**Hand-over note, visit to a school robotics team**

The team needs a radio-controlled competition robot that fetches, lifts and carries objects in three-minute matches. It runs on a flat indoor floor. They want one robot this year, and the drivers are about fourteen.

League rules and kit:
- At the start, everything fits in a 610 mm cube and weighs no more than 10.9 kg.
- No more than four motors.
- The league supplies the battery (7.2 V, 1.8 Ah, 135 x 47 x 25 mm) and a four-channel 5 V receiver (48 x 32 x 18 mm).

What it has to do, with one 0.5 kg load at a time:
- Drive at 0.4 m/s or more, and turn on the spot.
- Take an object that hangs by a loop 520 mm above the floor, and raise it to at least 750 mm within 6 s.
- Catch wire loops that stand 60 mm high on the floor, at least 250 mm ahead of the robot's front, and lift them within 6 s.
- Carry two objects, each up to 90 mm across and 150 mm long and 0.5 kg together. The crew loads them. The robot keeps them in while it drives, then lets one out on each side.

How it has to behave:
- Raised loads stay up with the sticks centred and with the power off.
- All motors stop when the radio signal is lost.
- One switch, reached from outside, cuts everything.
- A driver will hold a stick over at the end of a movement. Nothing may break when that happens.

How it is built, and from what, is up to us.

---

**What the brief comes down to**

The payload weighs 5 N. The hard limits are the 610 mm cube and the four motors. Driving with turns on the spot takes two motors. Lifting, hooking and unloading are three more movements, so two of them must share a motor.

**Sharing four motors among five movements**

1. *Two driven wheels and two trailing castors.* Four driven wheels would scrub in every turn. The 190 mm wheels at 55 rpm give π x 0.19 x 55/60 = 0.55 m/s without load.

2. *The lift also unloads.* A fifth motor is barred, so strings from the lifting boom tip the two cargo tubes. The price is that the boom can't rise while the cargo stays in.

3. *A boom pivoted at the rear.* A telescopic mast would need guided slides. A boom needs only a pivot, but its length decides the lift. Pivoted over the wheels, it would have 156 mm of arm inside the cube and reach only about 640 mm. Pivoted 253 mm behind the axle and 527 mm up, it has 409 mm. Its tip rises from 463 to about 870 mm.

**A boom made of plumbing**

4. *1 inch PVC pipe and fittings.* An aluminium section would need machined bearings. Here two stubs turned to 33.1 mm run in the 33.5 mm sockets of the mast tees. The load is about 23 N on each, over 33 x 26 mm, or 0.03 MPa.

5. *A cord winch, not a motor on the pivot.* The boom needs 2.0 N m for the payload (5 N x 0.41 m), about 0.65 for its own weight and 0.35 for the tubes and their springs, so 3.0 N m. The worm gearmotor runs at 0.5 N m, a sixth of that. On a drum with the cord at 11 mm radius it pulls 45 N. At the cord's shortest lever, 94 mm, less a tenth for friction, that gives 3.8 N m. The worm holds the load without power.

6. *The spindle* is 12 x 2 mm aluminium tube in bushed tees behind the masts. An Oldham coupling takes up the misalignment of the moulded tees.

7. *End stops outside the mast.* The mast tees hide the pivot, so a 25 mm aluminium tube, keyed to the boom, runs out through the far tee. Its cross pin opens a switch at 65° and meets a beech peg at 66°. There is a like pair at rest. If a switch fails, the stalled winch gives 10 N m, or 238 N on a peg at 42 mm. At 6.7 mm overhang the 10 mm peg sees 16 MPa.

**Two tubes that keep their load, then lose it**

8. Drain pipe, 107 x 2 mm, leaves 103 mm inside. Each tube is 172 mm long, shut at its inner end and hinged at its saddle. It rests with the inner end 4.5° down, so cargo stays in. The raised boom tips it until its floor slopes about 56° outward. The hinge screws are countersunk inside, so nothing catches. Springs bring the tubes back, and stop bolts at 68° keep the strings from reaching dead centre.

**Hooks for loops on the floor**

9. *A hinged wire frame, not a claw.* A claw needs a motor to close it. A 5 mm steel rod frame with six 3.5 mm wire hooks swings down 90°, is driven into the loop and lifts. The longest hook ends 321 mm from the pivot, about 275 mm ahead of the robot.

10. *A second worm winch.* It needs 5 N x 0.32 m = 1.6 N m plus 0.3 for the frame. It gives 45 N x 95 mm, less 30% for the guide eye, or 3.0 N m. Stowed at 6° of lean, the frame's own weight turns it with only 0.03 N m, so a spring starts it down.

**A body for one robot**

11. *Plywood.* A welded aluminium frame would need a jig, and a thread or a nut at every fixing. A 15 mm base takes screws in its edges as well as its face. The walls are 9 mm and the rear wall 6 mm. Pine blocks clamp the masts.

12. *Wheel drives.* Hat-shaped brackets of 2 mm aluminium hold the gearmotors, whose own bushes carry the wheels. Half of 8.4 kg, robot and load, is 41 N. Where the 6 mm shaft's flat begins, 25.5 mm from the wheel's centre plane, that gives about 55 MPa.

**Power and wiring**

13. Each of two boards carries a bought speed controller for one wheel and one winch. It stops its motors when the receiver's pulses fail. A 10 A slow fuse and the main switch sit in a panel in the far wall. Each winch has a limit switch at both ends of travel. Every motor is to have a resettable fuse, and every limit switch a diode that lets the winch back off it; these aren't in the model yet. Supply leads are 1.3 mm², motor leads 0.5 mm². The boom's switch leads run down the far mast and its motor leads down the winch post, all under ties. The supply plug fits no motor socket.

**Making it without tooling**

- Plywood: routed, with inside radii of 3.5 mm or more, drilled in the edges where screws or dowels go in, and painted.
- Pine blocks and pipes: sawn, and drilled where needed.
- Metal brackets and plates: laser-cut, with 2 mm inside bends where bent.
- Frame and hooks: each bent with one radius, TIG-welded, then zinc-plated.
- Hubs, drums, bushes and the boom's stubs: turned.
- Bought: motors, controllers, fittings, castors, hinges, coupling, switches.

**Order of assembly**

1. Dowels, castors, boards and receiver go on the base.
2. Each mast is bolted between its blocks on the bench, then set on its dowels. The winch spindle and low rear tube follow.
3. Walls go on with their motors, panel and switches already fitted.
4. Hook winch, stop block, hook frame, lever and spring.
5. Tubes, hinges and return springs.
6. The boom is built aside and lowered onto the masts. Upright, cross pin and boom motor follow.
7. Wheels, battery, cords. Each switch is set in its slots to click before its stop.

For service, the battery lifts out once its plug is pulled and its two straps are open, and each wheel disc comes off with four screws.

**Check against the brief**

- 610 mm cube: width about 480 and height 573, met. Length is 610 with nothing to spare, and paint adds to it, so as drawn it misses. The base must be shortened at its rear edge before release, and the painted robot gauged.
- 10.9 kg: estimated at 7 to 8 kg; to be weighed.
- Four motors, league battery and receiver: met.
- Three-minute match: met; 5 A for 3 minutes is 0.25 Ah of 1.8.
- 0.4 m/s: 0.55 without load; to be tested loaded. Turning on the spot: met, as each wheel has its own reversing motor and the castors swivel.
- Lift from 520 to 750 mm: met, 463 to 870. The loop has only about 12 mm of plain tube on each side of the elbow, so its hold is to be tested.
- Lift in 6 s: 2.4 s without load, estimated 3.5 s loaded; to be timed.
- Floor loops: reach met at 275 mm. The longest hook's tip comes down to about 41 mm, under a 60 mm loop. It still points 5° down there, so its hold as the lift starts is to be tested. Time is 3.5 s without load, estimated 4.6 s loaded; to be timed.
- Two objects of 90 x 150 mm: size met; staying in during turns, with only 4.5° of slope, and sliding out are to be tested.
- Loads held without power, one outside switch: met.
- Stop on lost signal: not shown. A 75 MHz receiver may put out noise instead of going quiet. The league must say what its receiver does; if it doesn't go quiet, a failsafe unit must go between it and the controllers.
- Stick held at the end of travel: met by switches, with solid stops behind them. The weak piece is the 10 mm tail rod: a stalled winch pulls 118 N at up to 171 mm, or 205 MPa, against a yield of about 240 for 6061-T6.
- The empty boom comes down by weight and the tubes' springs alone; to be tested.

design.py (build123d, millimetres) builds the pieces and their assembly, and ends with product, the parts list, where each made piece names the folder of its shop programs. Its other words: bodies: what moves as one, the first standing still; joins: how the copies of a body hold; joints: a tree, each at 0 in the pose drawn; holds_by: the pair that keeps a setting, or hand, or load; stops: copies that meet at the end of a range; couples: gears, screws, belts and cables; followers: pushed along until they touch; rolls: how it runs on the floor; springs: their two ends; cables: drawn only; order: each copy with the way it comes from, and how far; show: about six seconds of the product at work; along: threaded on before the wire is fixed; carries: the load of its use; yearly: how many are made in a year; spec: the ratings, loads, sizes and flows of such a product; drives: what moves each axis; tools: tool points with their payload. Part 1 of 4:

FILE: design.py
"""Radio-controlled competition robot: plywood box on two laced wheels, pipe boom, two tipping tubes and a hook frame."""
from math import acos, asin, atan2, cos, degrees, radians, sin, tan

from build123d import *


# Base plate; x = 0 is the wheel axle
BASE_Z, BASE_T, HALF_W = 46, 15, 155
DECK = BASE_Z + BASE_T
BASE_MID = BASE_Z + BASE_T / 2
BASE_REAR, LEDGE_X, PRONG_X = -433, 145, 165
NOTCH_NEAR, NOTCH_FAR = -20, 90
ROUTER_R = 5  # inside corners
WINDOWS = ((-364, 0, 100, 208), (-240, 0, 124, 86), (-125, -82, 78, 64), (-125, 51, 78, 74), (-42, -18, 44, 136),
           (-18, -117, 116, 38), (31, 120, 102, 32), (-53, 74, 46, 28))  # x, y, length and width of the openings that lighten it

# Box
WALL_T, WALL_H, BOX_FRONT, BOX_REAR, REAR_LEAN = 9, 165, 95, -168, 12
WALL_IN = HALF_W - WALL_T
FAR_WALL_END, FAR_WALL_KNEE, SILL_H = 24, 114, 25
FRONT_WALL_END = 95
REAR_WALL_T, REAR_WALL_H, DADO_DEPTH, DADO_INSET, DADO_PLAY = 6, 160, 4, 6, 0.2
REAR_WINDOW, REAR_WINDOW_AT = (116, 82), (70, 74)
HORN_X, HORN_H, SADDLE_R = -110, 30, 55
CORNER_X, CORNER_Y, CORNER_H = 38, 19, 160
CORNER_MID = BOX_FRONT - WALL_T - CORNER_X / 2
CORNER_YS = (-WALL_IN + CORNER_Y / 2, FRONT_WALL_END - CORNER_Y / 2)
FRONT_SCREW_HS = (42, 149)
WALL_SCREWS = [(x, s * (HALF_W - WALL_T / 2)) for s in (-1, 1) for x in (-130, -55, 35)] + [(105, HALF_W - WALL_T / 2)]
FRONT_WALL_SCREWS = [(BOX_FRONT - WALL_T / 2, y) for y in (-75, -35)]
DOWEL_D, DOWEL_L, DOWEL_HOLE, DOWEL_DEPTH = 4, 25, 4.1, 11  # two place each side wall, the front wall and each mast block on the deck
WALL_DOWELS = [(x, s * (HALF_W - WALL_T / 2)) for s in (-1, 1) for x in (-95, 10)]
FRONT_DOWELS = [(BOX_FRONT - WALL_T / 2, y) for y in (-95, 50)]

# Holes for screws
PILOT_3, PILOT_4, PVC_PILOT_3, CLEAR_2, CLEAR_3, CLEAR_4, CLEAR_6 = 2, 2.7, 2.4, 2.4, 3.4, 4.5, 6.6
SINK_3, SINK_4 = 6, 8
WASHER_3, WASHER_4, WASHER_6 = 0.5, 0.8, 1.6
NUTS = {2: (4, 1.6), 3: (5.5, 2.4), 4: (7, 3.2), 6: (10, 5.2)}  # across flats, high
HEAD_6 = (10, 4)

# Pipe, ASTM D1785 schedule 40, and its fittings, ASTM D2466: outside, socket, centre to end, socket depth, least waterway
PIPE_D, PIPE_WALL, POST_D, POST_WALL = 33.4, 3.4, 21.3, 2.8
TEE = (41, 33.5, 44, 26, 26.5)
TIP_TEE = (33.4, 26.8, 33, 18, 21)
POST_TEE = (27.8, 21.4, 32, 19, 14.7)
ELBOW_END, ELBOW_R = 46, 21
TEE_STOP, POST_TEE_STOP = TEE[2] - TEE[3], POST_TEE[2] - POST_TEE[3]

# Masts, their blocks and the upright
MAST_X, MAST_Y, PIVOT_Z = -253, 102, 527
BLOCK_T, BLOCK_H = 30, 89
BLOCK_L = 2 * (HALF_W - MAST_Y)
REAR_BLOCK_X, FRONT_BLOCK_X = MAST_X - (PIPE_D + BLOCK_T) / 2, MAST_X + (PIPE_D + BLOCK_T) / 2
MAST_BOLT_HS, BLOCK_SCREW_Y, BLOCK_DOWEL_Y = (14, 52), 30, 15
BRACE_L, BRACE_W, BRACE_T, BRACE_HOLES = 52, 12, 2, (25, 44)
BRACE_CORNERS = ((REAR_BLOCK_X - BLOCK_T / 2 + BRACE_W, -1), (FRONT_BLOCK_X - BLOCK_T / 2, 1))
UPRIGHT_X, UPRIGHT_W, UPRIGHT_T = -251, 19, 15
UPRIGHT_SCREW_HS, UPRIGHT_FOOT_H, UPRIGHT_OUT = (53, 77), 48, HALF_W + UPRIGHT_T
HEAD_R, HEAD_NOSE, HEAD_CHIN, HEAD_TIP, HEAD_NAPE, HEAD_EYE = 22, 93, 28, 12, 96, 26  # the upright's head, from the boom's axis
AERIAL_W, AERIAL_T, AERIAL_Z, AERIAL_L = 20, 2, 162, 320
RUNG_W, RUNG_PITCH, RUNGS, RUNG_FIRST, AERIAL_D = 13.4, 25, 12, 15, 1.2
TIE_ZS, TIE_W, TIE_T = (433, 189), 3.6, 1
POST_TIE_ZS, LEAD_D, LIMIT_LEAD_D = (245, 180), 1.9, 1.5

# Boom
ELBOW_X, TIP_DROP = 409, 64
BOOM_TRIP, BOOM_RANGE = 65, 66  # where its upper limit switch opens, and its upper peg
JOURNAL_D, JOURNAL_L, STUB_PLAY, STUB_WALL, STUB_BORE = 33.1, 30, 0.3, 4.55, 25.1  # schedule 80 pipe
STUB_L = MAST_Y - 2 * TEE_STOP - STUB_PLAY
REST_D, REST_REACH, REST_GAP = 12, 65, 0.7  # the cross pin that meets the boom's pegs and switches
REST_Y = UPRIGHT_OUT + REST_GAP + REST_D / 2
PEG_D, PEG_L, PEG_R, BOOM_TOUCH_R = 10, 28, 42, 60
TORQUE_D, TORQUE_WALL, TORQUE_FROM, TORQUE_TO = 25, 1.5, -14, 190  # the tube that carries the pin
KEY_D, KEY_REACH, KEY_PLUG_D, KEY_PLUG_L = 10, 12, 26.4, 12
ROD_D = 10
TAIL_X, TAIL_END, TAIL_FRONT, TAIL_SLOPE, TAIL_TAPER, TAIL_PIPE_L = -105, -132, 203, 1.3, 60, 184
TAIL_Z = TEE[0] / 2 + ROD_D / 2 + TEE[2] * tan(radians(TAIL_SLOPE))
CORD_X, CORD_D = -127, 2
LASH_FROM, LASH_PITCH, LASH_TURNS, TWINE_D = 64, 4, 28, 2.4  # even turns
STRING_X, LASH_END_ANGLE = 112, -50  # the eye for the tubes' strings, and where the twine's end lies

# Tipping tubes: 4 inch drain pipe, ASTM D2729
TUBE_X, TUBE_D, TUBE_WALL, TUBE_OUT, TUBE_IN = -167, 107, 2, 42, 130
TUBE_SAG, TAPE_W, TAPE_T = 4.5, 38, 0.3  # the tape lies smooth
TUBE_TIP, TUBE_RANGE = 62, 68  # where the raised boom takes it, and its stop bolt
TUBE_STOP_X, TUBE_STOP_Z, TUBE_STOP_L = TUBE_X + 17, 201, 40
END_T, STRING_HOLE, STRING_HOLE_D, TONGUE_R = 2, (25, -12), 3, 6  # the end plate and its tongue, from the hinge's pin
HINGE_W, HINGE_T, KNUCKLE_D, HINGE_DROP, HINGE_REACH = 20, 1.5, 6, 32, 54
HINGE_Y, HINGE_Z = HALF_W + KNUCKLE_D / 2, DECK + WALL_H + 1
HINGE_SCREW_DROPS, LEAF_HOLES = (12, 26), (24, 46)
TUBE_AXIS = (KNUCKLE_D + TUBE_D) / 2
EYE_R, EYE_WIRE, EYE_OUT, SPRING_EYE = 4, 2.4, 7, (-138, 126)
EYE_NUT_H, EYE_NUT_OUT, EYE_NUT_THREAD = 6, 10, 5.5
SPRING_D, SPRING_WIRE, SPRING_COILS, SPRING_FREE = 8, 0.8, 125, 114

# Low tube: 3 inch pipe, ASTM D2241 SDR 41
LOW_X, LOW_D, LOW_WALL, LOW_L, LOW_MITRE, LOW_SCREW_Y = -375, 88.9, 2.2, 300, 20, 115

# Wheels and their drives
WHEEL_D, DISC_T, TREAD_T, WHEEL_OUT, WHEEL_TURN = 190, 15, 4, 235, -9
AXLE_Z, DISC_D = WHEEL_D / 2, WHEEL_D - 2 * TREAD_T
LACE_HOLES, LACE_R, LACE_PHASE, LACE_HOLE_D, LACE_SPREAD = 10, 83, 21, 5, 3
KNOT_HOLE, KNOT_D, KNOT_TAILS = 4, 5, ((-75, 22), (55, 12))  # each tail: its angle from the radius, and its length
HUB_CIRCLE_R, DISC_CENTRE_D = 20, 4
DISC_POCKET = (30, 74, 9)  # the radii and depth of a ring that lightens it from behind
HUB_D, HUB_T, BOSS_D, BOSS_L, SPIGOT_D, SPIGOT_L, AXLE_D = 50, 6, 18, 10, 12, 4, 6
GEARBOX_D, GEARBOX_L, CAN_D, CAN_L, SHAFT_OFFSET, MOTOR_CIRCLE_R = 37, 26.5, 34.5, 31, 7, 15.5  # 37D gearmotor
MOTOR_BOSS = (12, 6)
MOTOR_SCREWS = [(MOTOR_CIRCLE_R * cos(radians(a)), MOTOR_CIRCLE_R * sin(radians(a))) for a in (60, 120, 240, 300)]
SHEET_T, BEND_R, MOTOR_BOSS_HOLE, WINCH_BOSS_HOLE = 2, 2, 12.3, 8.2
HAT_W, HAT_H, HAT_DEPTH, HAT_SPAN = 58, 50, 42, 98
HAT_BOLTS = [(x, y) for x in (-41, 41) for y in (-16, 16)]
MOTOR_H = AXLE_Z + SHAFT_OFFSET - DECK
CASTOR_X, CASTOR_Y, CASTOR_TRAIL, CASTOR_D, CASTOR_W, CASTOR_PLATE_T = -245, 130, 12, 30, 11, 2
CASTOR_SCREWS = [(x, y) for x in (-15, 15) for y in (-12, 12)]

# Winches: worm gearmotors of the JGY-370 pattern; x runs from the shaft toward the can
WORM_BOX, WORM_NOSE, WINCH_CAN_D, WINCH_CAN_L, WINCH_CAN_OFF = (46, 32, 22), 15, 24.4, 31, (-4, -12.5)
WINCH_SHAFT_D, WINCH_SHAFT_L, WINCH_FLAT_L, WINCH_BOSS = 6, 18.5, 12, (8, 1)
WINCH_SCREWS = [(x, y) for x in (-9, 24) for y in (-9, 9)]  # M3 on 33 x 18
WINCH_TAIL = WORM_BOX[0] - WORM_NOSE + WINCH_CAN_L
DRUM_D, FLANGE_D, FLANGE_T, DRUM_W, DRUM_HUB_D, DRUM_HUB_L = 20, 34, 2, 14, 20, 8
DRUM_L, KNOT_HOLE_D = DRUM_W + 2 * FLANGE_T, 2.2
WINCH_Z, POST_DEPTH, BOOM_DRUM_Y = 296, 25, 5.5
SPINDLE_D, SPINDLE_WALL, SET_L = 12, 2, 5
BUSH_FLANGE_D, BUSH_FLANGE_T = 25, 2
COUPLING_D, COUPLING_L, COUPLING_HUB, COUPLING_PLAY = 25, 28, 11, 0.3  # each shaft ends within its hub, clear of the sliding disc
COUPLING_Y = MAST_Y + POST_TEE[2] + BUSH_FLANGE_T + COUPLING_PLAY
SPINDLE_L = COUPLING_Y + COUPLING_HUB + MAST_Y - POST_TEE_STOP
MOTOR_PLATE_SCREWS = [(x, REAR_BLOCK_X - UPRIGHT_X) for x in (-8, 24)]
HOOK_WINCH_X, HOOK_WINCH_Y, HOOK_WINCH_H, HOOK_DRUM_GAP = 122, -52, 20, 5
HOOK_DRUM_BORE_L, HOOK_DRUM_SCREW, HOOK_DRUM_BOSS = 14, 8, (8, 2.5)
HOOK_DRUM_L = HOOK_WINCH_X - HOOK_DRUM_GAP - BOX_FRONT + WALL_T
WINCH_FOOT_W, WINCH_FOOT_OFF, WINCH_FOOT_L, WINCH_CORNER_R = 58, -2, 22, 4
WINCH_FOOT_SCREWS = [(x, 12) for x in (-22, 22)]
GUIDE_EYE_H, GUIDE_R, GUIDE_WIRE, GUIDE_OUT, GUIDE_L = 153, 6.5, 4.5, 12, 20

# Hook frame: y across, u up the frame, w forward
FRAME_X, FRAME_Y, FRAME_Z, FRAME_LEAN, FRAME_RANGE = 132, -5, 73, 6, 90
FRAME_BACK, FRAME_STOP_U, FRAME_STOP_L = 0.6, 138, 65  # degrees from the stowing switch back to the stop bolts, and those bolts
FRAME_TRIP, TOUCH_U = 88.6, 105  # where the lowering switch opens, and where the far leg meets the stowing switch
FRAME_D, FRAME_BEND_R, FRAME_FOOT, FRAME_TOP, FRAME_H, FRAME_PIN = 5, 7.5, 138, 52, 178, 31
LEG_SLOPE = (FRAME_FOOT - FRAME_TOP) / FRAME_H
WIRE_D, WIRE_BEND_R = 3.5, 5  # the hooks are straights and bends of one radius
LAP = (FRAME_D + WIRE_D) / 2 - 0.04  # the wires bed in a little as they are welded
SEAM_U = 150  # from here three of the hooks lie along a leg; the middle prong lies along the top bar


def leg(side, u, w):
    """A place on the line of the near (-1) or far (1) leg."""
    return side * (FRAME_FOOT - LEG_SLOPE * u), u, w


LONG_PRONG = [(91, 202, LAP), (85, 184, LAP), (62, 160, LAP), (41, 166, LAP), (51, 219, LAP), (59, 254, LAP), (39, 292, LAP), (50, 308, LAP), (46, 321, LAP)]
MIDDLE_PRONG = [(-45, FRAME_H, LAP), (-23, FRAME_H, LAP), (-21, 190, LAP), (2, 200, LAP), (3, 232, LAP), (-12, 266, LAP), (-6, 280, LAP), (11, 287, LAP)]
CROOK = [leg(1, SEAM_U, -LAP), leg(1, 200, -LAP), (45, 242, -LAP), (72, 256, -LAP), (95, 238, -LAP), (72, 222, -LAP), (56, 230, -LAP)]
FORK = [(-1, 252, -LAP), (-16, 224, -LAP), (-16, 166, -LAP), (-32, 166, -LAP), (-32, 246, -LAP)]
SIDE_HOOK = [leg(-1, SEAM_U, LAP), leg(-1, 198, LAP), (-61, 228, -4), (-87, 211, -16), (-130, 161, -41), (-136, 153, -53)]
SIDE_LOOP = [leg(-1, SEAM_U, -LAP), leg(-1, 191, -LAP), (-66, 197, -10), (-120, 153, -35), (-115, 139, -23), (-100, 146, -11), (-88, 172, -8)]
PIVOT_W, PIVOT_T, PIVOT_SCREW_X, PIVOT_BORE = 22, 10, 5.5, 5.3
PIVOT_BUSH_D, PIVOT_FLANGE_D, PIVOT_FLANGE_T = 10, 14, 1
COLLAR_D, COLLAR_L, COLLAR_PLAY, COLLAR_SET_L = 10, 6, 0.2, 4  # DIN 705 A5
TRIP_W, TRIP_T, TRIP_TAIL, TRIP_L, TRIP_R, TRIP_LEAD = 12, 8, 8, 46, 40, 15  # the lever on the far pin, which hangs TRIP_LEAD forward of plumb
TRIP_POST_L, TRIP_POST_IN, FRAME_EYE_X = 16, 6, -10
FRAME_SPRING_D, FRAME_SPRING_WIRE, FRAME_SPRING_COILS, FRAME_SPRING_FREE = 7, 0.7, 105, 86
STOP_T, STOP_Y, STOP_L, STOP_SCREW_YS = 12, 104, 51, (12, 30)
STOP_TOP = FRAME_Z - (PRONG_X + STOP_T - FRAME_X) * tan(radians(FRAME_LEAN + FRAME_RANGE - 90)) - FRAME_D / 2 - 0.05
FEELER_Y, FEELER_DEPTH, FEELER_H, FEELER_KINK = 148, 14, 114, 32

# Strips, strut and knobs at the front
PLASTIC_T = 3
WIDE_TOP, WIDE_W, WIDE_L, WIDE_LEAN, WIDE_SCREWS, WIDE_KNOB = (55, 344), 25, 190, 5, (150, 178), (5, 101)
TALL_X, TALL_W, TALL_Z, TALL_L, TALL_SLOT, TALL_BOLT_ZS = -8, 17, 165, 219, (12, 118, 5), (180, 205)
SLANT_FOOT, SLANT_W, SLANT_L, SLANT_T, SLANT_ANGLE, SLANT_SCREWS = (156, 71), 25, 290, 1.5, 135, (112, 138)
STRUT_X, STRUT_TOP, STRUT_W, STRUT_TAB_Z, STRUT_TAB_L, STRUT_TAB_SCREW = 127, 132, 8, 88, 18, 12
KNOB_D, KNOB_L, KNOB_R, KNOB_THREAD, KNOB_DRILLED = 18, 14, 4, 10.2, 11.5

# Electrics
BATTERY, BATTERY_AT, BATTERY_STRAP_YS = (47, 135, 25), (42, -25), (-35, 35)  # six sub-C cells
RECEIVER, RECEIVER_AT, FOAM_T = (32, 48, 18), (-118, -18), 5
STRAP_W, STRAP_T, STRAP_SLOT = 16, 1.5, 7
PLUG, PLUG_AT = (40, 14, 10), (-2, 74)
BUS, BUS_AT, BUS_SCREW_X, BUS_WAYS = (64, 22, 12), (-62, 108), 27, (-14, 0, 14)
BOARD, BOARD_X, BOARD_YS, SPACER_H = (70, 64, 1.6), -42, (-56, 20), 6
BOARD_SCREWS = [(x, y) for x in (-31, 31) for y in (-28, 28)]
POWER_SOCKETS, POWER_PITCH = [(27, y) for y in (-15, 15)], 3.96  # JST VH: wheel motor, winch motor
SUPPLY_SOCKET, SUPPLY_PITCH = (POWER_SOCKETS[0][0], 0), 5  # XT30, so that the battery's lead fits no motor's socket
MODULE, MODULE_AT, HEADER_H, HEADER_PITCH = (38.1, 38.1, 1.6), (-6, -4), 2.5, 2.54  # the speed controller, on its pin headers
MODULE_HEADERS = ((-16, -14, 3), (-16, 5, 3), (16, -8.3, 6), (16, 8.3, 2))  # x, y, pins: wheel and winch channel; supply, doubled, and wheel motor; winch motor
HEAT_SINK, HEAT_SINK_YS, FIN_PITCH = (20, 14, 9), (-11, 7), 2.5
SERVO_SOCKETS = [(-30, MODULE_AT[1] + y) for x, y, pins in MODULE_HEADERS[:2]]  # three pins at 2.54
LIMIT_SOCKETS, LIMIT_PITCH = [(x, 27) for x in (-14, 4)], 2.5  # JST XH: the ends of winding in and of paying out
SUPPLY_PLUG, POWER_PLUG, SERVO_PLUG, LIMIT_PLUG = (5.2, 10.2, 16), (8.5, 8, 16), (2.6, 7.8, 16), (7.4, 5.8, 10)
PANEL, PANEL_AT, PANEL_WINDOW, ROCKER_X, FUSE_X = (64, 46), (-106, 150), (44, 26), -11, 11
PANEL_SCREWS = [(x, y) for x in (-27, 27) for y in (-18, 18)]
ROCKER_CUT, FUSE_CUT = (13, 19.2), 12.8
LIMIT_BODY, LIMIT_HOLE_ZS, ROLLER, ROLLER_D = (10, 6.4, 20), (10.5, 20), (13.5, 24), 5  # the roller as pressed
LEVER_PIVOT, LEVER_FREE, LEVER_OVER = (8.2, -LIMIT_BODY[1] / 2, 7), 6, 4  # degrees out from the click, and on past it
LEVER_LANDED = -3.4  # the lever under the resting boom
LIMIT_MID, LIMIT_SETTING = sum(LIMIT_HOLE_ZS) / 2, 4  # every switch is set in slots of this travel
LIMIT_HOLES = [z - LIMIT_MID for z in LIMIT_HOLE_ZS]
ANGLE_T, ANGLE_W, ANGLE_L, ANGLE_H, ANGLE_SCREW_YS = 2, 17, 25, 36, (10, 20)
SWITCH_PLATE, SWITCH_PLATE_SLOTS = (12, 40), (-15.5, 15.5)
TAB_PITCH, TAB_L = 16, 3  # the motors' terminals
FRONT_WAY, REAR_WAYS, WAY_D = (-116, 19), ((-38, 20), (38, 20)), 10
STOW_WAY, FAR_WAY, SMALL_WAY_D = (42, 107), (66, 48), 5


def mouth(at, out):
    """A place on a face, with z pointing out of it."""
    return Plane(at, z_dir=out).location


def spot(at, *point):
    return (at * Pos(*point)).position


def slant(angle, length=1):
    return Vector(length * cos(radians(angle)), length * sin(radians(angle)))


DADO = (*[Vector(BOX_REAR + DADO_INSET, 0) + slant(REAR_LEAN, REAR_WALL_T / 2) + slant(90 + REAR_LEAN, s) for s in (-8, WALL_H + 12)], REAR_WALL_T + DADO_PLAY, DADO_DEPTH)

# Where the larger pieces stand
UP, DOWN = (Align.CENTER, Align.CENTER, Align.MIN), (Align.CENTER, Align.CENTER, Align.MAX)
X, Y, Z = Vector(1, 0, 0), Vector(0, 1, 0), Vector(0, 0, 1)
SIDES = (Rot(0, 0, 0), Rot(0, 0, 180))  # near, far
NEAR_WALL_AT = Pos(0, -WALL_IN, DECK) * Plane.XZ.location
FAR_WALL_AT = Pos(0, HALF_W, DECK) * Plane.XZ.location
FRONT_WALL_AT = Pos(BOX_FRONT - WALL_T, 0, DECK) * Plane.YZ.location
REAR_WALL_AT = Pos(BOX_REAR + DADO_INSET, 0, DECK) * Rot(0, -REAR_LEAN, 0) * Plane.YZ.location
BOOM_AT = Pos(MAST_X, 0, PIVOT_Z)
TAIL_AT = BOOM_AT * Pos(0, 0, TAIL_Z) * Rot(0, TAIL_SLOPE, 0)
HINGES_AT = [Pos(TUBE_X, 0, 0) * side * Pos(0, -HINGE_Y, HINGE_Z) for side in SIDES]
TUBES_AT = [at * Rot(-TUBE_SAG, 0, 0) for at in HINGES_AT]
HATS_AT = [side * Pos(0, -HALF_W, DECK + MOTOR_H) * Plane.XZ.location for side in SIDES]
MOTORS_AT = [at * Pos(0, 0, HAT_DEPTH - SHEET_T) for at in HATS_AT]
WHEELS_AT = [side * Pos(0, DISC_T - WHEEL_OUT, AXLE_Z) * Plane.XZ.location * Rot(0, 0, WHEEL_TURN) for side in SIDES]
CASTORS_AT = [Pos(CASTOR_X, s * CASTOR_Y, BASE_Z) for s in (-1, 1)]
WINCHES_AT = [Plane((REAR_BLOCK_X, UPRIGHT_OUT + SHEET_T, WINCH_Z), x_dir=Z, z_dir=-Y).location, Plane((HOOK_WINCH_X, HOOK_WINCH_Y, DECK + HOOK_WINCH_H), x_dir=-Y, z_dir=-X).location]
WINCH_BRACKET_AT = Pos(HOOK_WINCH_X, HOOK_WINCH_Y, DECK) * Rot(0, 0, 90)
COUPLING_AT = Pos(REAR_BLOCK_X, COUPLING_Y + COUPLING_L, WINCH_Z) * Plane.XZ.location
BOOM_DRUM_AT, HOOK_DRUM_AT = Pos(REAR_BLOCK_X, BOOM_DRUM_Y, WINCH_Z) * Plane.XZ.location, WINCHES_AT[1] * Pos(0, 0, HOOK_DRUM_GAP)
UPRIGHT_AT = Pos(MAST_X, UPRIGHT_OUT, DECK) * Plane.XZ.location
END_PLATES_AT = [TUBES_AT[0] * Pos(0, TUBE_IN + END_T) * Plane.XZ.location, TUBES_AT[1] * Pos(0, TUBE_IN) * Rot(0, 0, 180) * Plane.XZ.location]
TRIP_AT = Pos(FRAME_X, HALF_W + COLLAR_PLAY, FRAME_Z) * Rot(0, -TRIP_LEAD, 0) * Plane((0, 0, 0), x_dir=-Z, z_dir=Y).location
COLLARS_AT = [Pos(FRAME_X, y - COLLAR_L / 2, FRAME_Z) * Plane((0, 0, 0), x_dir=-X, z_dir=Y).location
              for y in (COLLAR_PLAY + COLLAR_L / 2 - HALF_W, WALL_IN - PIVOT_FLANGE_T - COLLAR_PLAY - COLLAR_L / 2, -HALF_W - PIVOT_T - COLLAR_PLAY - COLLAR_L / 2)]
FRAME_AT = Pos(FRAME_X, FRAME_Y, FRAME_Z) * Rot(0, FRAME_LEAN, 0) * Plane.YZ.location
WIDE_AT = Pos(WIDE_TOP[0], -WALL_IN + CORNER_Y + PLASTIC_T, WIDE_TOP[1]) * Plane.XZ.location * Rot(0, 0, WIDE_LEAN)
SLANT_AT = Pos(SLANT_FOOT[0], FRONT_WALL_END + SLANT_T, SLANT_FOOT[1]) * Plane.XZ.location * Rot(0, 0, SLANT_ANGLE)
CORNERS_AT = [Pos(CORNER_MID, y, DECK) for y in CORNER_YS]
PANEL_PLACE = Pos(PANEL_AT[0], HALF_W + SHEET_T, PANEL_AT[1]) * Plane.XZ.location
BOARDS_AT = [Pos(BOARD_X, y, DECK + SPACER_H) for y in BOARD_YS]
BRACES_AT = [Pos(x, s * (HALF_W + BRACE_T / 2), BASE_Z) * Rot(0, 0, 90 - 90 * way) * Plane.XZ.location * Pos(0, 0, -BRACE_T / 2) * (Rot(0, 0, 0) if s * way < 0 else Pos(0, 0, BRACE_T) * Rot(180, 0, -90))
             for s in (-1, 1) for x, way in BRACE_CORNERS]
BRACE_SCREWS = [p for h in BRACE_HOLES for p in ((h, BRACE_W / 2 + 1), (BRACE_W / 2 + 1, h))]
STRAPS = [(BATTERY_AT[0], BATTERY_AT[1] + y, BATTERY[0]) for y in BATTERY_STRAP_YS] + [(*RECEIVER_AT, RECEIVER[0])]


def pitched(angle):
    """The way that lies so many degrees up from +x."""
    return Vector(cos(radians(angle)), 0, sin(radians(angle)))


def switch_at(roller, toward, along, out):
    """A limit switch, from its roller, the way to what presses it, the way from its lever's hinge to the roller, and the lever's angle."""
    reach = spot(Pos(*LEVER_PIVOT) * Rot(0, out, 0), ROLLER[0] - LEVER_PIVOT[0], 0, ROLLER[1] - LEVER_PIVOT[2])
    return Plane(roller, x_dir=toward, z_dir=along).location * Pos(-reach)


def switch_ahead(pivot, angle, sense, r, width, out=0):
    """A switch on a plate, which an arm of that width meets at r as its angle grows (1) or shrinks (-1) to that one."""
    ahead = pitched(angle + 90 * sense)
    return switch_at(Vector(pivot) + Y * (ANGLE_T + LIMIT_BODY[1] / 2) + pitched(angle) * r + ahead * (width + ROLLER_D) / 2, -ahead, -pitched(angle), out)


# The limit switches: the hook frame stowed and lowered, the boom raised and at rest
STOW_ROLLER, HEAD_AT = spot(FRAME_AT, *leg(1, TOUCH_U, -(FRAME_D + ROLLER_D) / 2)), Vector(MAST_X, UPRIGHT_OUT, PIVOT_Z)
LIMITS_AT = [switch_at(STOW_ROLLER, X, Z, 0), switch_ahead((FRAME_X, HALF_W, FRAME_Z), TRIP_LEAD - 90 - FRAME_TRIP, -1, TRIP_R, TRIP_W),
             switch_ahead(HEAD_AT, 180 + BOOM_TRIP, 1, BOOM_TOUCH_R, REST_D), switch_ahead(HEAD_AT, 0, -1, BOOM_TOUCH_R, REST_D, LEVER_LANDED)]
LEVER_OUTS = (0, LEVER_FREE, LEVER_FREE, LEVER_LANDED)
LEVERS_AT = [at * Pos(*LEVER_PIVOT) * Rot(0, out, 0) for at, out in zip(LIMITS_AT, LEVER_OUTS)]
LIMIT_MIDDLES = [spot(at, 0, -LIMIT_BODY[1] / 2, LIMIT_MID) for at in LIMITS_AT]
WALL_LIMIT_H = LIMIT_MIDDLES[0].X - BOX_FRONT
ANGLE_AT = Plane(LIMIT_MIDDLES[0] - (WALL_LIMIT_H, LIMIT_BODY[1] / 2, 0), x_dir=Z, z_dir=X).location
SWITCH_PLATES_AT = [Plane(middle - Y * (ANGLE_T + LIMIT_BODY[1] / 2), x_dir=spot(at, 1, 0, 0) - at.position, z_dir=Y).location for at, middle in zip(LIMITS_AT[1:], LIMIT_MIDDLES[1:])]

# The boom's pegs stand a millimetre past its switches; the torque tube bears in the upright's eye when the pin presses on one
PEGS_AT = [mouth(HEAD_AT - Y * UPRIGHT_T + pitched(angle) * PEG_R + pitched(angle + 90 * sense) * (REST_D + PEG_D) / 2, Y) for angle, sense in ((0, -1), (180 + BOOM_RANGE, 1))]

# Stop bolts, each set by its two nuts: one behind each leg of the hook frame, 1.1 past the switch's click, and one for knocks under each tube
STOWED, STOPPED = radians(FRAME_LEAN - FRAME_BACK), radians(TUBE_RANGE - TUBE_SAG)
FRAME_STOPS = [(FRAME_Y + leg(s, FRAME_STOP_U, 0)[0], FRAME_Z + FRAME_STOP_U * cos(STOWED)) for s in (-1, 1)]
FRAME_STOP_OUT = FRAME_X + (FRAME_STOP_U - HEAD_6[0] / 2) * sin(STOWED) - FRAME_D / 2 - BOX_FRONT
TUBE_BELLY = TUBE_AXIS - ((TUBE_D / 2) ** 2 - (TUBE_STOP_X - TUBE_X) ** 2) ** 0.5
TUBE_STOP_OUT = HINGE_Y + (TUBE_BELLY + (HINGE_Z - TUBE_STOP_Z - HEAD_6[0] / 2 / cos(radians(30))) * cos(STOPPED)) / sin(STOPPED) - HALF_W
STOP_BOLT_SEATS = [mouth((BOX_FRONT, *place), X) for place in FRAME_STOPS] + [Plane((TUBE_STOP_X, s * HALF_W, TUBE_STOP_Z), x_dir=Z, z_dir=Y * s).location for s in (-1, 1)]

# The return springs run from an eye under each tube to an eye in the deck
TUBE_EYES_AT = [at * mouth((0, LEAF_HOLES[1], KNUCKLE_D / 2 - HINGE_T), (0, 0, -1)) for at in TUBES_AT]
DECK_EYES_AT = [Pos(SPRING_EYE[0], s * SPRING_EYE[1], DECK) for s in (-1, 1)]
GUIDE_EYE_AT = Plane((BOX_FRONT, FRAME_Y, DECK + GUIDE_EYE_H), x_dir=(0, 1, 0), z_dir=(1, 0, 0)).location
STRING_EYE_AT = BOOM_AT * Plane((STRING_X, 0, -PIPE_D / 2), x_dir=X, z_dir=-Z).location
SPRING_ENDS = [(spot(low, 0, 0, EYE_OUT + EYE_R), spot(high, 0, 0, EYE_NUT_OUT + EYE_R)) for low, high in zip(DECK_EYES_AT, TUBE_EYES_AT)]
SPRING_L = (SPRING_ENDS[0][1] - SPRING_ENDS[0][0]).length - EYE_WIRE

# The frame's spring runs from an eye in the base plate's far edge to a post on the lever, and starts the frame down from its stowed place
FRAME_EYE_AT = Plane((FRAME_EYE_X, HALF_W, BASE_MID), x_dir=X, z_dir=Y).location
TRIP_POST_AT = TRIP_AT * Pos(TRIP_R, 0, TRIP_T)
FRAME_SPRING_ENDS = (spot(FRAME_EYE_AT, EYE_R, 0, EYE_OUT), spot(TRIP_POST_AT, 0, 0, (NUTS[3][1] + TRIP_POST_L - TRIP_POST_IN) / 2))
FRAME_SPRING_L = (FRAME_SPRING_ENDS[1] - FRAME_SPRING_ENDS[0]).length - (EYE_WIRE + 3) / 2


def seen_from(piece_at, place):
    """A place in the product, in the coordinates of the piece that stands at piece_at."""
    return piece_at.inverse() * place


# ---------------------------------------------------------------- base and box

def make_base_plate():
    at = Pos(0, 0, BASE_Z)
    with BuildPart() as plate:
        with BuildSketch() as plan:
            Polygon((BASE_REAR, -HALF_W), (LEDGE_X, -HALF_W), (LEDGE_X, NOTCH_NEAR), (BOX_FRONT, NOTCH_NEAR), (BOX_FRONT, NOTCH_FAR),
                    (PRONG_X, NOTCH_FAR), (PRONG_X, HALF_W), (BASE_REAR, HALF_W), align=None)
            fillet(plan.vertices().filter_by_position(Axis.X, BOX_FRONT - 1, BOX_FRONT + 1), ROUTER_R)
            with Locations(*[(x + s * (w + STRAP_SLOT) / 2, y) for x, y, w in STRAPS for s in (-1, 1)]):
                SlotCenterToCenter(STRAP_W + 1, STRAP_SLOT, rotation=90, mode=Mode.SUBTRACT)
            for x, y, length, width in WINDOWS:
                with Locations((x, y)):
                    RectangleRounded(length, width, 2 * ROUTER_R, mode=Mode.SUBTRACT)
        extrude(amount=BASE_T)
        with Locations(*[mouth((x, y, 0), (0, 0, -1)) for x, y in WALL_SCREWS + FRONT_WALL_SCREWS]):
            CounterSinkHole(CLEAR_3 / 2, SINK_3 / 2, counter_sink_angle=90)
        with Locations(*[mouth((x, y, 0), (0, 0, -1)) for x, y in BLOCK_SCREWS]):
            CounterSinkHole(CLEAR_4 / 2, SINK_4 / 2, counter_sink_angle=90)
        with Locations(*[(LOW_X, s * LOW_SCREW_Y) for s in (-1, 1)]):
            Hole(CLEAR_4 / 2)
        with Locations(*DECK_PILOTS):
            Hole(PILOT_3 / 2)
        with Locations(*DOWELS):
            Hole(DOWEL_HOLE / 2)
        with Locations(*[seen_from(at, p) for p in BRACE_SEATS if p.position.Z < DECK]):
            Hole(PILOT_3 / 2, 18)
        with Locations(*[seen_from(at, p) for p in PIVOT_SEATS + STOP_SEATS]):
            Hole(PILOT_3 / 2, 22)
        with Locations(seen_from(at, STRUT_SEATS[0]), seen_from(at, FRAME_EYE_AT)):
            Hole(PILOT_3 / 2, 13)
    return plate.part


def side_wall(front_outline, at, inner):
    """What both side walls share: saddle, dado for the rear wall, motor opening, hinge, stop bolt, floor screws and dowels. inner: z of the inside face."""
    lean = tan(radians(REAR_LEAN))
    horn = WALL_H + HORN_H
    saddle_x = TUBE_X + (SADDLE_R ** 2 - (SADDLE_R - HORN_H) ** 2) ** 0.5
    with BuildPart() as wall:
        with BuildSketch() as profile:
            with BuildLine():
                Polyline((TUBE_X, WALL_H), (BOX_REAR - WALL_H * lean, WALL_H), (BOX_REAR, 0), *front_outline, (HORN_X, WALL_H), (HORN_X, horn), (saddle_x, horn))
                RadiusArc((saddle_x, horn), (TUBE_X, WALL_H), SADDLE_R)
            make_face()
            fillet([v for v in profile.vertices() if (v.X, v.Y) in [(HORN_X, WALL_H)] + front_outline[2:-1]], ROUTER_R)
            with Locations((0, MOTOR_H)):
                Circle(GEARBOX_D / 2 + 1.5, mode=Mode.SUBTRACT)
        extrude(amount=WALL_T, dir=(0, 0, 1))
        low, high, width, depth = DADO
        with Locations(Pos((low + high) / 2 + (0, 0, inner)) * Rot(0, 0, REAR_LEAN)):
            Box(width, (high - low).length, 2 * depth, mode=Mode.SUBTRACT)
        with Locations(*[(x, MOTOR_H + y) for x, y in HAT_BOLTS]):
            Hole(CLEAR_4 / 2)
        with Locations(*[(TUBE_X, HINGE_Z - DECK - drop) for drop in HINGE_SCREW_DROPS]):
            Hole(CLEAR_3 / 2)
        with Locations(*[mouth((x, 0, WALL_T / 2), (0, -1, 0)) for x, y in WALL_SCREWS if y * at.position.Y > 0]):
            Hole(PILOT_3 / 2, 17)
        with Locations(*[mouth((x, 0, WALL_T / 2), (0, -1, 0)) for x, y in WALL_DOWELS if y * at.position.Y > 0]):
            Hole(DOWEL_HOLE / 2, DOWEL_DEPTH)
        with Locations((TUBE_STOP_X, TUBE_STOP_Z - DECK)):
            Hole(CLEAR_6 / 2)
    return wall.part


def make_near_wall():
    return side_wall([(BOX_FRONT, 0), (BOX_FRONT, WALL_H)], NEAR_WALL_AT, 0)


def make_far_wall():
    outline = [(PRONG_X, 0), (PRONG_X, SILL_H), (FAR_WALL_END + FAR_WALL_KNEE - SILL_H, SILL_H), (FAR_WALL_END, FAR_WALL_KNEE), (FAR_WALL_END, WALL_H)]
    with BuildPart() as wall:
        add(side_wall(outline, FAR_WALL_AT, WALL_T))
        with BuildSketch():
            with Locations((PANEL_AT[0], PANEL_AT[1] - DECK)):
                RectangleRounded(*PANEL_WINDOW, ROUTER_R)
        extrude(amount=WALL_T, mode=Mode.SUBTRACT)
        with Locations(*[seen_from(FAR_WALL_AT, p) for p in PANEL_SEATS + LIMIT_SEATS[2:4]]):
            Hole(PILOT_3 / 2)
        with Locations(*[(TALL_X, z - DECK) for z in TALL_BOLT_ZS]):
            Hole(CLEAR_4 / 2)
        with Locations((FRAME_X, FRAME_Z - DECK)):
            Hole(PIVOT_BUSH_D / 2)
        with Locations(FAR_WAY):
            Hole(SMALL_WAY_D / 2)
    return wall.part


def make_front_wall():
    with BuildPart() as wall:
        with BuildSketch():
            with Locations((-WALL_IN, 0)):
                Rectangle(WALL_IN + FRONT_WALL_END, WALL_H, align=Align.MIN)
        extrude(amount=WALL_T)
        with Locations(*[(y, h, WALL_T) for y in CORNER_YS for h in FRONT_SCREW_HS]):
            CounterSinkHole(CLEAR_3 / 2, SINK_3 / 2, counter_sink_angle=90)
        with Locations((FRAME_Y, GUIDE_EYE_H), *[(y, z - DECK) for y, z in FRAME_STOPS]):
            Hole(CLEAR_6 / 2)
        with Locations(*[seen_from(FRONT_WALL_AT, p) for p in STRUT_SEATS[1:] + LIMIT_SEATS[:2]]):
            Hole(PILOT_3 / 2)
        with Locations((HOOK_WINCH_Y, HOOK_WINCH_H)):
            Hole(PIVOT_BUSH_D / 2)
        with Locations(FRONT_WAY):
            Hole(WAY_D / 2)
        with Locations(STOW_WAY):
            Hole(SMALL_WAY_D / 2)
        with Locations(*[mouth((y, 0, WALL_T / 2), (0, -1, 0)) for x, y in FRONT_DOWELS]):
            Hole(DOWEL_HOLE / 2, DOWEL_DEPTH)
        with Locations(*[mouth((y, 0, WALL_T / 2), (0, -1, 0)) for x, y in FRONT_WALL_SCREWS]):
            Hole(PILOT_3 / 2, 17)
    return wall.part


def make_rear_wall():
    with BuildPart() as wall:
        with BuildSketch():
            Rectangle(2 * (WALL_IN + DADO_DEPTH), REAR_WALL_H, align=(Align.CENTER, Align.MIN))
            with Locations(*[(s * REAR_WINDOW_AT[0], REAR_WINDOW_AT[1]) for s in (-1, 1)]):
                RectangleRounded(*REAR_WINDOW, 3 * ROUTER_R, mode=Mode.SUBTRACT)
        extrude(amount=REAR_WALL_T)
        with Locations(*REAR_WAYS):
            Hole(WAY_D / 2)
    return wall.part


def corner_post(at, strip_seats):
    with BuildPart() as post:
        with BuildSketch():
            Rectangle(CORNER_X, CORNER_Y)
        extrude(amount=CORNER_H)
        with Locations(mouth((0, 0, 0), (0, 0, -1))):
            Hole(PILOT_4 / 2, 28)
        with Locations(*[mouth((CORNER_X / 2, 0, h), (1, 0, 0)) for h in FRONT_SCREW_HS]):
            Hole(PILOT_3 / 2, 23)
        with Locations(*[seen_from(at, p) for p in strip_seats]):
            Hole(PILOT_3 / 2, 14)
    return post.part


def make_corner_block():
    return corner_post(CORNERS_AT[0], WIDE_SEATS)


def make_end_block():
    return corner_post(CORNERS_AT[1], SLANT_SEATS)


def dowel(d, length):
    with BuildPart() as pin:
        Cylinder(d / 2, length, align=UP)
        chamfer(pin.edges().filter_by(GeomType.CIRCLE), 0.6)
    return pin.part


def make_dowel():
    return dowel(DOWEL_D, DOWEL_L)


# ---------------------------------------------------------------- masts

def mast_block():
    """Both ends are drilled alike, so that a block serves on either side."""
    with BuildPart() as block:
        with BuildSketch(Plane.XZ):
            Rectangle(BLOCK_T, BLOCK_H, align=(Align.CENTER, Align.MIN))
        extrude(amount=BLOCK_L / 2, both=True)
        with Locations(*[mouth((0, 0, h), (1, 0, 0)) for h in MAST_BOLT_HS]):
            Hole(CLEAR_6 / 2)
        with Locations(*[mouth((0, s * BLOCK_SCREW_Y, 0), (0, 0, -1)) for s in (-1, 1)]):
            Hole(PILOT_4 / 2, 28)
        with Locations(*[mouth((0, s * BLOCK_DOWEL_Y, 0), (0, 0, -1)) for s in (-1, 1)]):
            Hole(DOWEL_HOLE / 2, DOWEL_DEPTH)
    return block.part


def block_ends(x):
    """Mouths for the screws of the braces, and at the far end for those of the upright."""
    brace_x = next(p.position.X for p in BRACE_SEATS if p.position.Z > DECK and abs(p.position.X - x) < BLOCK_T / 2) - x
    return [mouth((brace_x, s * BLOCK_L / 2, h - BASE_T), (0, s, 0)) for s in (-1, 1) for h in BRACE_HOLES], [mouth((0, BLOCK_L / 2, h), (0, 1, 0)) for h in UPRIGHT_SCREW_HS]


def make_rear_mast_block():
    braces, upright = block_ends(REAR_BLOCK_X)
    with BuildPart() as block:
        add(mast_block())
        with Locations(*braces):
            Hole(PILOT_3 / 2, 20)
        with Locations(*upright):
            Hole(PILOT_4 / 2, 30)
        with Locations((0, 0, BLOCK_H)):
            Hole(POST_D / 2 + 0.1, POST_DEPTH)
    return block.part


def make_front_mast_block():
    braces, upright = block_ends(FRONT_BLOCK_X)
    with BuildPart() as block:
        add(mast_block())
        with Locations(*braces):
            Hole(PILOT_3 / 2, 20)
        with Locations(*upright):
            Hole(PILOT_4 / 2, 30)
    return block.part


def make_corner_brace():
    with BuildPart() as brace:
        with BuildSketch() as flat:
            Rectangle(BRACE_L, BRACE_W, align=Align.MIN)
            Rectangle(BRACE_W, BRACE_L, align=Align.MIN)
            fillet(flat.vertices(), 1)
        extrude(amount=BRACE_T)
        with Locations(*[(*p, BRACE_T) for p in BRACE_SCREWS]):
            CounterSinkHole(CLEAR_3 / 2, SINK_3 / 2, counter_sink_angle=90)
    return brace.part


def make_upright():
    """Carries the boom's winch motor; its head has an eye round the torque tube, and the boom's pegs and switches."""
    half, axis = (PIPE_D + 2 * BLOCK_T) / 2, PIVOT_Z - DECK
    left, right = UPRIGHT_X - MAST_X - UPRIGHT_W / 2, UPRIGHT_X - MAST_X + UPRIGHT_W / 2
    with BuildPart() as upright:
        with BuildSketch() as profile:
            head = [(right, -HEAD_CHIN), (HEAD_NOSE, -HEAD_CHIN), (HEAD_NOSE, -HEAD_TIP), (HEAD_R, HEAD_R), (-HEAD_R, HEAD_R), (-HEAD_R, -HEAD_NAPE), (left, -HEAD_NAPE - HEAD_R)]
            Polygon((-half, BLOCK_H - UPRIGHT_FOOT_H), (half, BLOCK_H - UPRIGHT_FOOT_H), (half, BLOCK_H), (right, BLOCK_H), *[(x, axis + z) for x, z in head],
                    (left, BLOCK_H), (-half, BLOCK_H), align=None)  # foot and head
            fillet([v for v in profile.vertices() if v.Y > axis], HEAD_R - 2)
            fillet([v for v in profile.vertices() if left <= v.X <= right and v.Y < axis], ROUTER_R)
        extrude(amount=UPRIGHT_T)
        with Locations((0, axis)):
            Hole(HEAD_EYE / 2)
        with Locations(*[seen_from(UPRIGHT_AT, p) for p in PEGS_AT]):
            Hole(PEG_D / 2 + 0.05)
        with Locations(*[seen_from(UPRIGHT_AT, p) for p in LIMIT_SEATS[4:] + MOTOR_PLATE_SEATS]):
            Hole(PILOT_3 / 2)
        with Locations(*[mouth((x - MAST_X, h, 0), (0, 0, -1)) for x in (REAR_BLOCK_X, FRONT_BLOCK_X) for h in UPRIGHT_SCREW_HS]):
            CounterSinkHole(CLEAR_4 / 2, SINK_4 / 2, counter_sink_angle=90)
    return upright.part


def make_stop_peg():
    return dowel(PEG_D, PEG_L)


def pipe(d, wall, length):
    with BuildPart() as cut:
        with BuildSketch():
            Circle(d / 2)
            Circle(d / 2 - wall, mode=Mode.SUBTRACT)
        extrude(amount=length)
    return cut.part


def make_mast():
    with BuildPart() as mast:
        add(pipe(PIPE_D, PIPE_WALL, PIVOT_Z - TEE_STOP - DECK))
        with Locations(*[mouth((0, 0, h), (1, 0, 0)) for h in MAST_BOLT_HS]):
            Hole(CLEAR_6 / 2)
    return mast.part


def tee(outside, socket, end, depth, waterway):
    """Run along y, branch down."""
    ways = [(0, -1, 0), (0, 1, 0), (0, 0, -1)]
    with BuildPart() as fitting:
        Cylinder(outside / 2, 2 * end, rotation=(90, 0, 0))
        Cylinder(outside / 2 - 0.02, end, align=DOWN)
        Cylinder(waterway / 2, 2 * end, rotation=(90, 0, 0), mode=Mode.SUBTRACT)
        Cylinder(waterway / 2 - 0.5, end, align=DOWN, mode=Mode.SUBTRACT)
        with Locations(*[mouth(Vector(way) * end, way) for way in ways]):
            Hole(socket / 2, depth)
            Cone(socket / 2, socket / 2 + 0.6, 0.6, align=DOWN, mode=Mode.SUBTRACT)
    return fitting.part


def make_tee():
    return tee(*TEE)


def make_tip_tee():
    return tee(*TIP_TEE)


def make_post_tee():
    return tee(*POST_TEE)


def make_elbow():
    with BuildPart() as elbow:
        with BuildLine(Plane.XZ):
            FilletPolyline((-ELBOW_END, 0), (0, 0), (0, -ELBOW_END), radius=ELBOW_R)
        with BuildSketch(Plane.YZ.offset(-ELBOW_END)):
            Circle(TEE[0] / 2)
            Circle(TEE[4] / 2, mode=Mode.SUBTRACT)
        sweep()
        with Locations(mouth((-ELBOW_END, 0, 0), (-1, 0, 0)), mouth((0, 0, -ELBOW_END), (0, 0, -1))):
            Hole(TEE[1] / 2, ELBOW_END - ELBOW_R)
            Cone(TEE[1] / 2, TEE[1] / 2 + 0.6, 0.6, align=DOWN, mode=Mode.SUBTRACT)
    return elbow.part


def rung_ends():
    return [(s * (-1) ** k * RUNG_W / 2, RUNG_FIRST + k * RUNG_PITCH) for k in range(RUNGS) for s in (1, -1)]


def make_aerial_strip():
    with BuildPart() as strip:
        with BuildSketch():
            RectangleRounded(AERIAL_W, AERIAL_L, 2, align=(Align.CENTER, Align.MIN))
            with Locations(*rung_ends()):
                Circle(1.25, mode=Mode.SUBTRACT)
        extrude(amount=AERIAL_T)
    return strip.part


def bent_wire(points, d, radius):
    with BuildPart() as wire:
        with BuildLine() as path:
            FilletPolyline(*points, radius=radius)
        with BuildSketch(Plane(points[0], z_dir=Vector(points[1]) - Vector(points[0]))):
            Circle(d / 2)
        sweep(path=path.wire())
    return wire.part


def make_aerial():
    """The receiver's aerial, stitched up its strip."""
    back, front = -AERIAL_D / 2, AERIAL_T + AERIAL_D / 2
    ends = rung_ends()
    stitches = [p for a, b in zip(ends[::2], ends[1::2]) for p in ((*a, back), (*a, front), (*b, front), (*b, back))]
    return bent_wire([(ends[0][0], 0, back), *stitches, (ends[-1][0], AERIAL_L - 5, back)], AERIAL_D, 0.9)


def cable_tie(d, width=0.0, thickness=0.0):
    """Round a pipe, and round what lies against its -y side."""
    with BuildPart() as tie:
        with BuildSketch() as bundle:
            Circle(d / 2)
            if width:
                corner, reach = Vector(width / 2, -d / 2 - thickness), d / 2
                touch = slant(degrees(atan2(corner.Y, corner.X) + atan2((corner.length ** 2 - reach ** 2) ** 0.5, reach)), reach)
                Polygon((-corner.X, corner.Y), corner, touch, (-touch.X, touch.Y), align=None)
        with BuildSketch():
            offset(bundle.sketch, TIE_T)
            with Locations((-d / 2 - 2.5, 0)):
                Rectangle(4, 5)
            add(bundle.sketch, mode=Mode.SUBTRACT)
        extrude(tie.pending_faces[-1], amount=TIE_W / 2, both=True)
    return tie.part


def make_aerial_tie():
    return cable_tie(PIPE_D, AERIAL_W, AERIAL_T)


def make_mast_tie():
    return cable_tie(PIPE_D, 4 * LIMIT_LEAD_D + 1.2, LIMIT_LEAD_D + 0.4)


def make_post_tie():
    return cable_tie(POST_D, 2 * LEAD_D + 0.4, LEAD_D + 0.2)


# ---------------------------------------------------------------- boom

def make_pivot_stub():
    """Cemented in the boom's tee; the turned end runs in the mast's tee."""
    with BuildPart() as stub:
        with BuildSketch(Plane.XZ):
            inside = STUB_BORE / 2
            Polygon((inside, 0), (PIPE_D / 2, 0), (PIPE_D / 2, STUB_L - JOURNAL_L), (JOURNAL_D / 2, STUB_L - JOURNAL_L), (JOURNAL_D / 2, STUB_L - 0.5),
                    (JOURNAL_D / 2 - 0.5, STUB_L), (inside, STUB_L), align=None)
        revolve(axis=Axis.Z)
    return stub.part


def make_boom_pipe():
    with BuildPart() as boom:
        add(pipe(PIPE_D, PIPE_WALL, ELBOW_X - ELBOW_R - TEE_STOP))
        with Locations(mouth((PIPE_D / 2, 0, STRING_X - TEE_STOP), (1, 0, 0))):
            Hole(PVC_PILOT_3 / 2, 2 * PIPE_WALL)
    return boom.part


def make_torque_tube():
    """Bonded in the far stub and keyed to the boom pipe; it runs out through the mast's tee and the upright."""
    with BuildPart() as tube:
        add(pipe(TORQUE_D, TORQUE_WALL, TORQUE_TO - TORQUE_FROM))
        with Locations(mouth((0, 0, -TORQUE_FROM), (1, 0, 0))):
            Hole(KEY_D / 2 + 0.05)
        with Locations(mouth((0, 0, REST_Y - TORQUE_FROM), (1, 0, 0))):
            Hole(REST_D / 2 + 0.05)
    return tube.part


def make_boom_key():
    """Cemented in the boom pipe's end; its nose goes through the torque tube, and so sets the rest pin in line with the boom."""
    nose = TEE_STOP + KEY_REACH
    with BuildPart() as key:
        with BuildSketch(Plane.XZ) as section:
            Polygon((0, nose), (0, -KEY_PLUG_L), (KEY_PLUG_D / 2, -KEY_PLUG_L), (KEY_PLUG_D / 2, 0), (KEY_D / 2, 0), (KEY_D / 2, nose), align=None)
            chamfer([v for v in section.vertices() if v.X > 0 and v.Y in (nose, -KEY_PLUG_L)], 0.5)
        revolve(axis=Axis.Z)
    return key.part


def make_rest_pin():
    with BuildPart() as pin:
        with BuildSketch():
            Circle(REST_D / 2)
        extrude(amount=2 * REST_REACH)
    return pin.part

def make_tail_rod():
    with BuildPart() as rod:
        with BuildSketch(Plane.YZ.offset(TAIL_END)):
            Circle(ROD_D / 2)
        extrude(amount=TAIL_FRONT - TAIL_END + 2 * ROD_D)
        split(bisect_by=Plane((TAIL_FRONT, 0, 0), z_dir=(-cos(radians(TAIL_TAPER)), 0, -sin(radians(TAIL_TAPER)))))
        with Locations((CORD_X, 0, 0)):
            Hole(1.5)
    return rod.part


def make_tail_pipe():
    with BuildPart() as tail:
        add(pipe(PIPE_D, PIPE_WALL, TAIL_PIPE_L))
        with Locations(mouth((0, 0, TAIL_PIPE_L / 2), (1, 0, 0))):
            Hole(ROD_D / 2 + 0.05)
    return tail.part


def make_lashing():
    """Turns of twine round the boom and the tail rod, with the twine's end laid along under them."""
    big, small = (PIPE_D + TWINE_D) / 2, (ROD_D + TWINE_D) / 2
    with BuildPart() as lashing:
        for x in [LASH_FROM + k * LASH_PITCH for k in range(LASH_TURNS) if LASH_FROM + k * LASH_PITCH != STRING_X]:
            rod = Vector(0, TAIL_Z - x * tan(radians(TAIL_SLOPE)))
            leave = degrees(asin((big - small) / rod.Y))
            low, high = [slant(a, big) for a in (leave, -90, 180 - leave)], [rod + slant(a, small) for a in (180 - leave, 90, leave)]
            low, high = [[Vector(x, p.X, p.Y) for p in arc] for arc in (low, high)]
            with BuildLine() as path:
                ThreePointArc(*low)
                Line(low[-1], high[0])
                ThreePointArc(*high)
                Line(high[-1], low[0])
            with BuildSketch(Plane(low[0], z_dir=low[0] - high[-1])):
                Circle(TWINE_D / 2)
            sweep(path=path.wire())
        end = slant(LASH_END_ANGLE, big)
        with Locations(mouth((LASH_FROM - 3, end.X, end.Y), (1, 0, 0))):
            Cylinder(TWINE_D / 2 - 0.2, LASH_TURNS * LASH_PITCH + 3, align=UP)
    return lashing.part


# ---------------------------------------------------------------- winches

def make_winch_post():
    return pipe(POST_D, POST_WALL, WINCH_Z - POST_TEE_STOP - (DECK + BLOCK_H - POST_DEPTH))


def flanged_bush(outside, length, flange_d, flange_t, bore):
    with BuildPart() as bush:
        with BuildSketch(Plane.XZ):
            Polygon((bore / 2, -flange_t), (flange_d / 2, -flange_t), (flange_d / 2, 0), (outside / 2, 0), (outside / 2, length - 0.5), (outside / 2 - 0.5, length), (bore / 2, length), align=None)
        revolve(axis=Axis.Z)
    return bush.part


def make_spindle_bush():
    return flanged_bush(POST_D, POST_TEE[3] - 1, BUSH_FLANGE_D, BUSH_FLANGE_T, SPINDLE_D + 0.3)


def make_spindle():
    return pipe(SPINDLE_D, SPINDLE_WALL, SPINDLE_L)


def make_coupling():
    """Two hubs and the sliding disc between them, as one piece"""
    with BuildPart() as coupling:
        Cylinder(COUPLING_D / 2, COUPLING_L, align=UP)
        with BuildSketch(Plane.XZ):
            with Locations((COUPLING_D / 2, COUPLING_L / 2)):
                Rectangle(1, COUPLING_L - 2 * COUPLING_HUB)
        revolve(axis=Axis.Z, mode=Mode.SUBTRACT)
        Hole(WINCH_SHAFT_D / 2)
        with Locations((0, 0, COUPLING_L)):
            Hole(SPINDLE_D / 2 + 0.02, COUPLING_HUB)
        with Locations(*[mouth((0, COUPLING_D / 2, z), (0, 1, 0)) for z, r in COUPLING_SCREWS]):
            Hole(4 / 2, COUPLING_D / 2)  # M4
    return coupling.part


def make_motor_plate():
    """Holds the boom's winch motor out from the upright, in line with the spindle."""
    with BuildPart() as plate:
        with BuildSketch():
            with Locations((-WORM_NOSE, WORM_BOX[1] / 2)):
                RectangleRounded(WORM_BOX[0], WORM_BOX[1] / 2 + UPRIGHT_X + UPRIGHT_W / 2 - REAR_BLOCK_X, WINCH_CORNER_R, align=(Align.MIN, Align.MAX))
            Circle(WINCH_BOSS_HOLE / 2, mode=Mode.SUBTRACT)
            with Locations(*WINCH_SCREWS, *MOTOR_PLATE_SCREWS):
                Circle(CLEAR_3 / 2, mode=Mode.SUBTRACT)
        extrude(amount=SHEET_T)
    return plate.part


def drum():
    with BuildPart() as spool:
        Cylinder(DRUM_D / 2, DRUM_L, align=UP)
        with Locations((0, 0, 0), (0, 0, DRUM_L - FLANGE_T)):
            Cylinder(FLANGE_D / 2, FLANGE_T, align=UP)
        with Locations((0, -DRUM_D / 2 - 1.4, DRUM_L)):
            Hole(KNOT_HOLE_D / 2, FLANGE_T)  # the cord is knotted behind this hole
    return spool.part


def make_boom_drum():
    with BuildPart() as spool:
        add(drum())
        Cylinder(DRUM_HUB_D / 2, DRUM_HUB_L, align=DOWN)
        Hole(SPINDLE_D / 2 + 0.05)
        with Locations(mouth((0, DRUM_HUB_D / 2, -DRUM_HUB_L / 2), (0, 1, 0))):
            Hole(4 / 2, DRUM_HUB_D / 2)  # M4
    return spool.part


def make_hook_drum():
    """The motor's shaft runs under the whole of the cord's travel, and the journal turns in a bush in the front wall."""
    with BuildPart() as spool:
        add(drum())
        Cylinder(HOOK_DRUM_BOSS[0] / 2, DRUM_L + HOOK_DRUM_BOSS[1], align=UP)
        Cylinder(FRAME_D / 2, HOOK_DRUM_L, align=UP)
        chamfer(spool.edges().sort_by(Axis.Z)[-1], 0.5)
        with Locations(mouth((0, 0, 0), (0, 0, -1))):
            Hole(WINCH_SHAFT_D / 2, HOOK_DRUM_BORE_L)
        with Locations(mouth((0, DRUM_D / 2, HOOK_DRUM_SCREW), (0, 1, 0))):
            Hole(4 / 2, DRUM_D / 2)  # M4
    return spool.part


def angle(width, foot, height, t):
    """A bent angle: the leg stands on y = 0 to t, the foot lies toward +y."""
    with BuildPart() as bent:
        with BuildSketch(Plane.YZ) as section:
            Polygon((0, 0), (foot, 0), (foot, t), (t, t), (t, height), (0, height), align=None)
            fillet([v for v in section.vertices() if (v.X, v.Y) == (t, t)], BEND_R)
            fillet([v for v in section.vertices() if (v.X, v.Y) == (0, 0)], BEND_R + t)
        extrude(amount=width / 2, both=True)
    return bent.part


def make_winch_bracket():
    """The foot lies under the drum, with its screws in the plane of the cord."""
    with BuildPart() as bracket:
        with Locations((WINCH_FOOT_OFF, 0)):
            add(angle(WINCH_FOOT_W, WINCH_FOOT_L, HOOK_WINCH_H + WORM_BOX[1] / 2, SHEET_T))
        fillet(bracket.edges().filter_by(Axis.Y).group_by(Axis.Z)[-1], WINCH_CORNER_R)
        with Locations(mouth((0, 0, HOOK_WINCH_H), (0, 1, 0))):
            Hole(WINCH_BOSS_HOLE / 2)
        with Locations(*[mouth((-x, 0, HOOK_WINCH_H + z), (0, 1, 0)) for x, z in WINCH_SCREWS]):
            Hole(CLEAR_3 / 2)
        with Locations(*WINCH_FOOT_SCREWS):
            Hole(CLEAR_3 / 2)
    return bracket.part


def make_wheel_motor():
    with BuildPart() as motor:
        Cylinder(GEARBOX_D / 2, GEARBOX_L, align=DOWN)
        with Locations((0, 0, -GEARBOX_L)):
            Cylinder(CAN_D / 2, CAN_L, align=DOWN)
        chamfer(motor.edges().sort_by(Axis.Z)[0], 1)
        with Locations(*[(s * TAB_PITCH / 2, 0, -GEARBOX_L - CAN_L) for s in (-1, 1)]):
            Box(0.5, 2.8, TAB_L, align=DOWN)
        with Locations((0, -SHAFT_OFFSET)):
            Cylinder(MOTOR_BOSS[0] / 2, MOTOR_BOSS[1], align=UP)
            Hole(AXLE_D / 2, 8)
        with Locations(*MOTOR_SCREWS):
            Hole(3 / 2, 6)  # M3
    return motor.part


def motor_shaft(d, length, flat):
    with BuildPart() as shaft:
        with Locations((0, 0, -8)):
            Cylinder(d / 2 - 0.015, length + 8, align=UP)
        chamfer(shaft.edges().sort_by(Axis.Z)[-1], 0.3)
        with Locations((0, d - 0.5, length)):
            Box(d, d, flat, align=DOWN, mode=Mode.SUBTRACT)
    return shaft.part


def make_wheel_motor_shaft():
    return motor_shaft(AXLE_D, 22, 15)
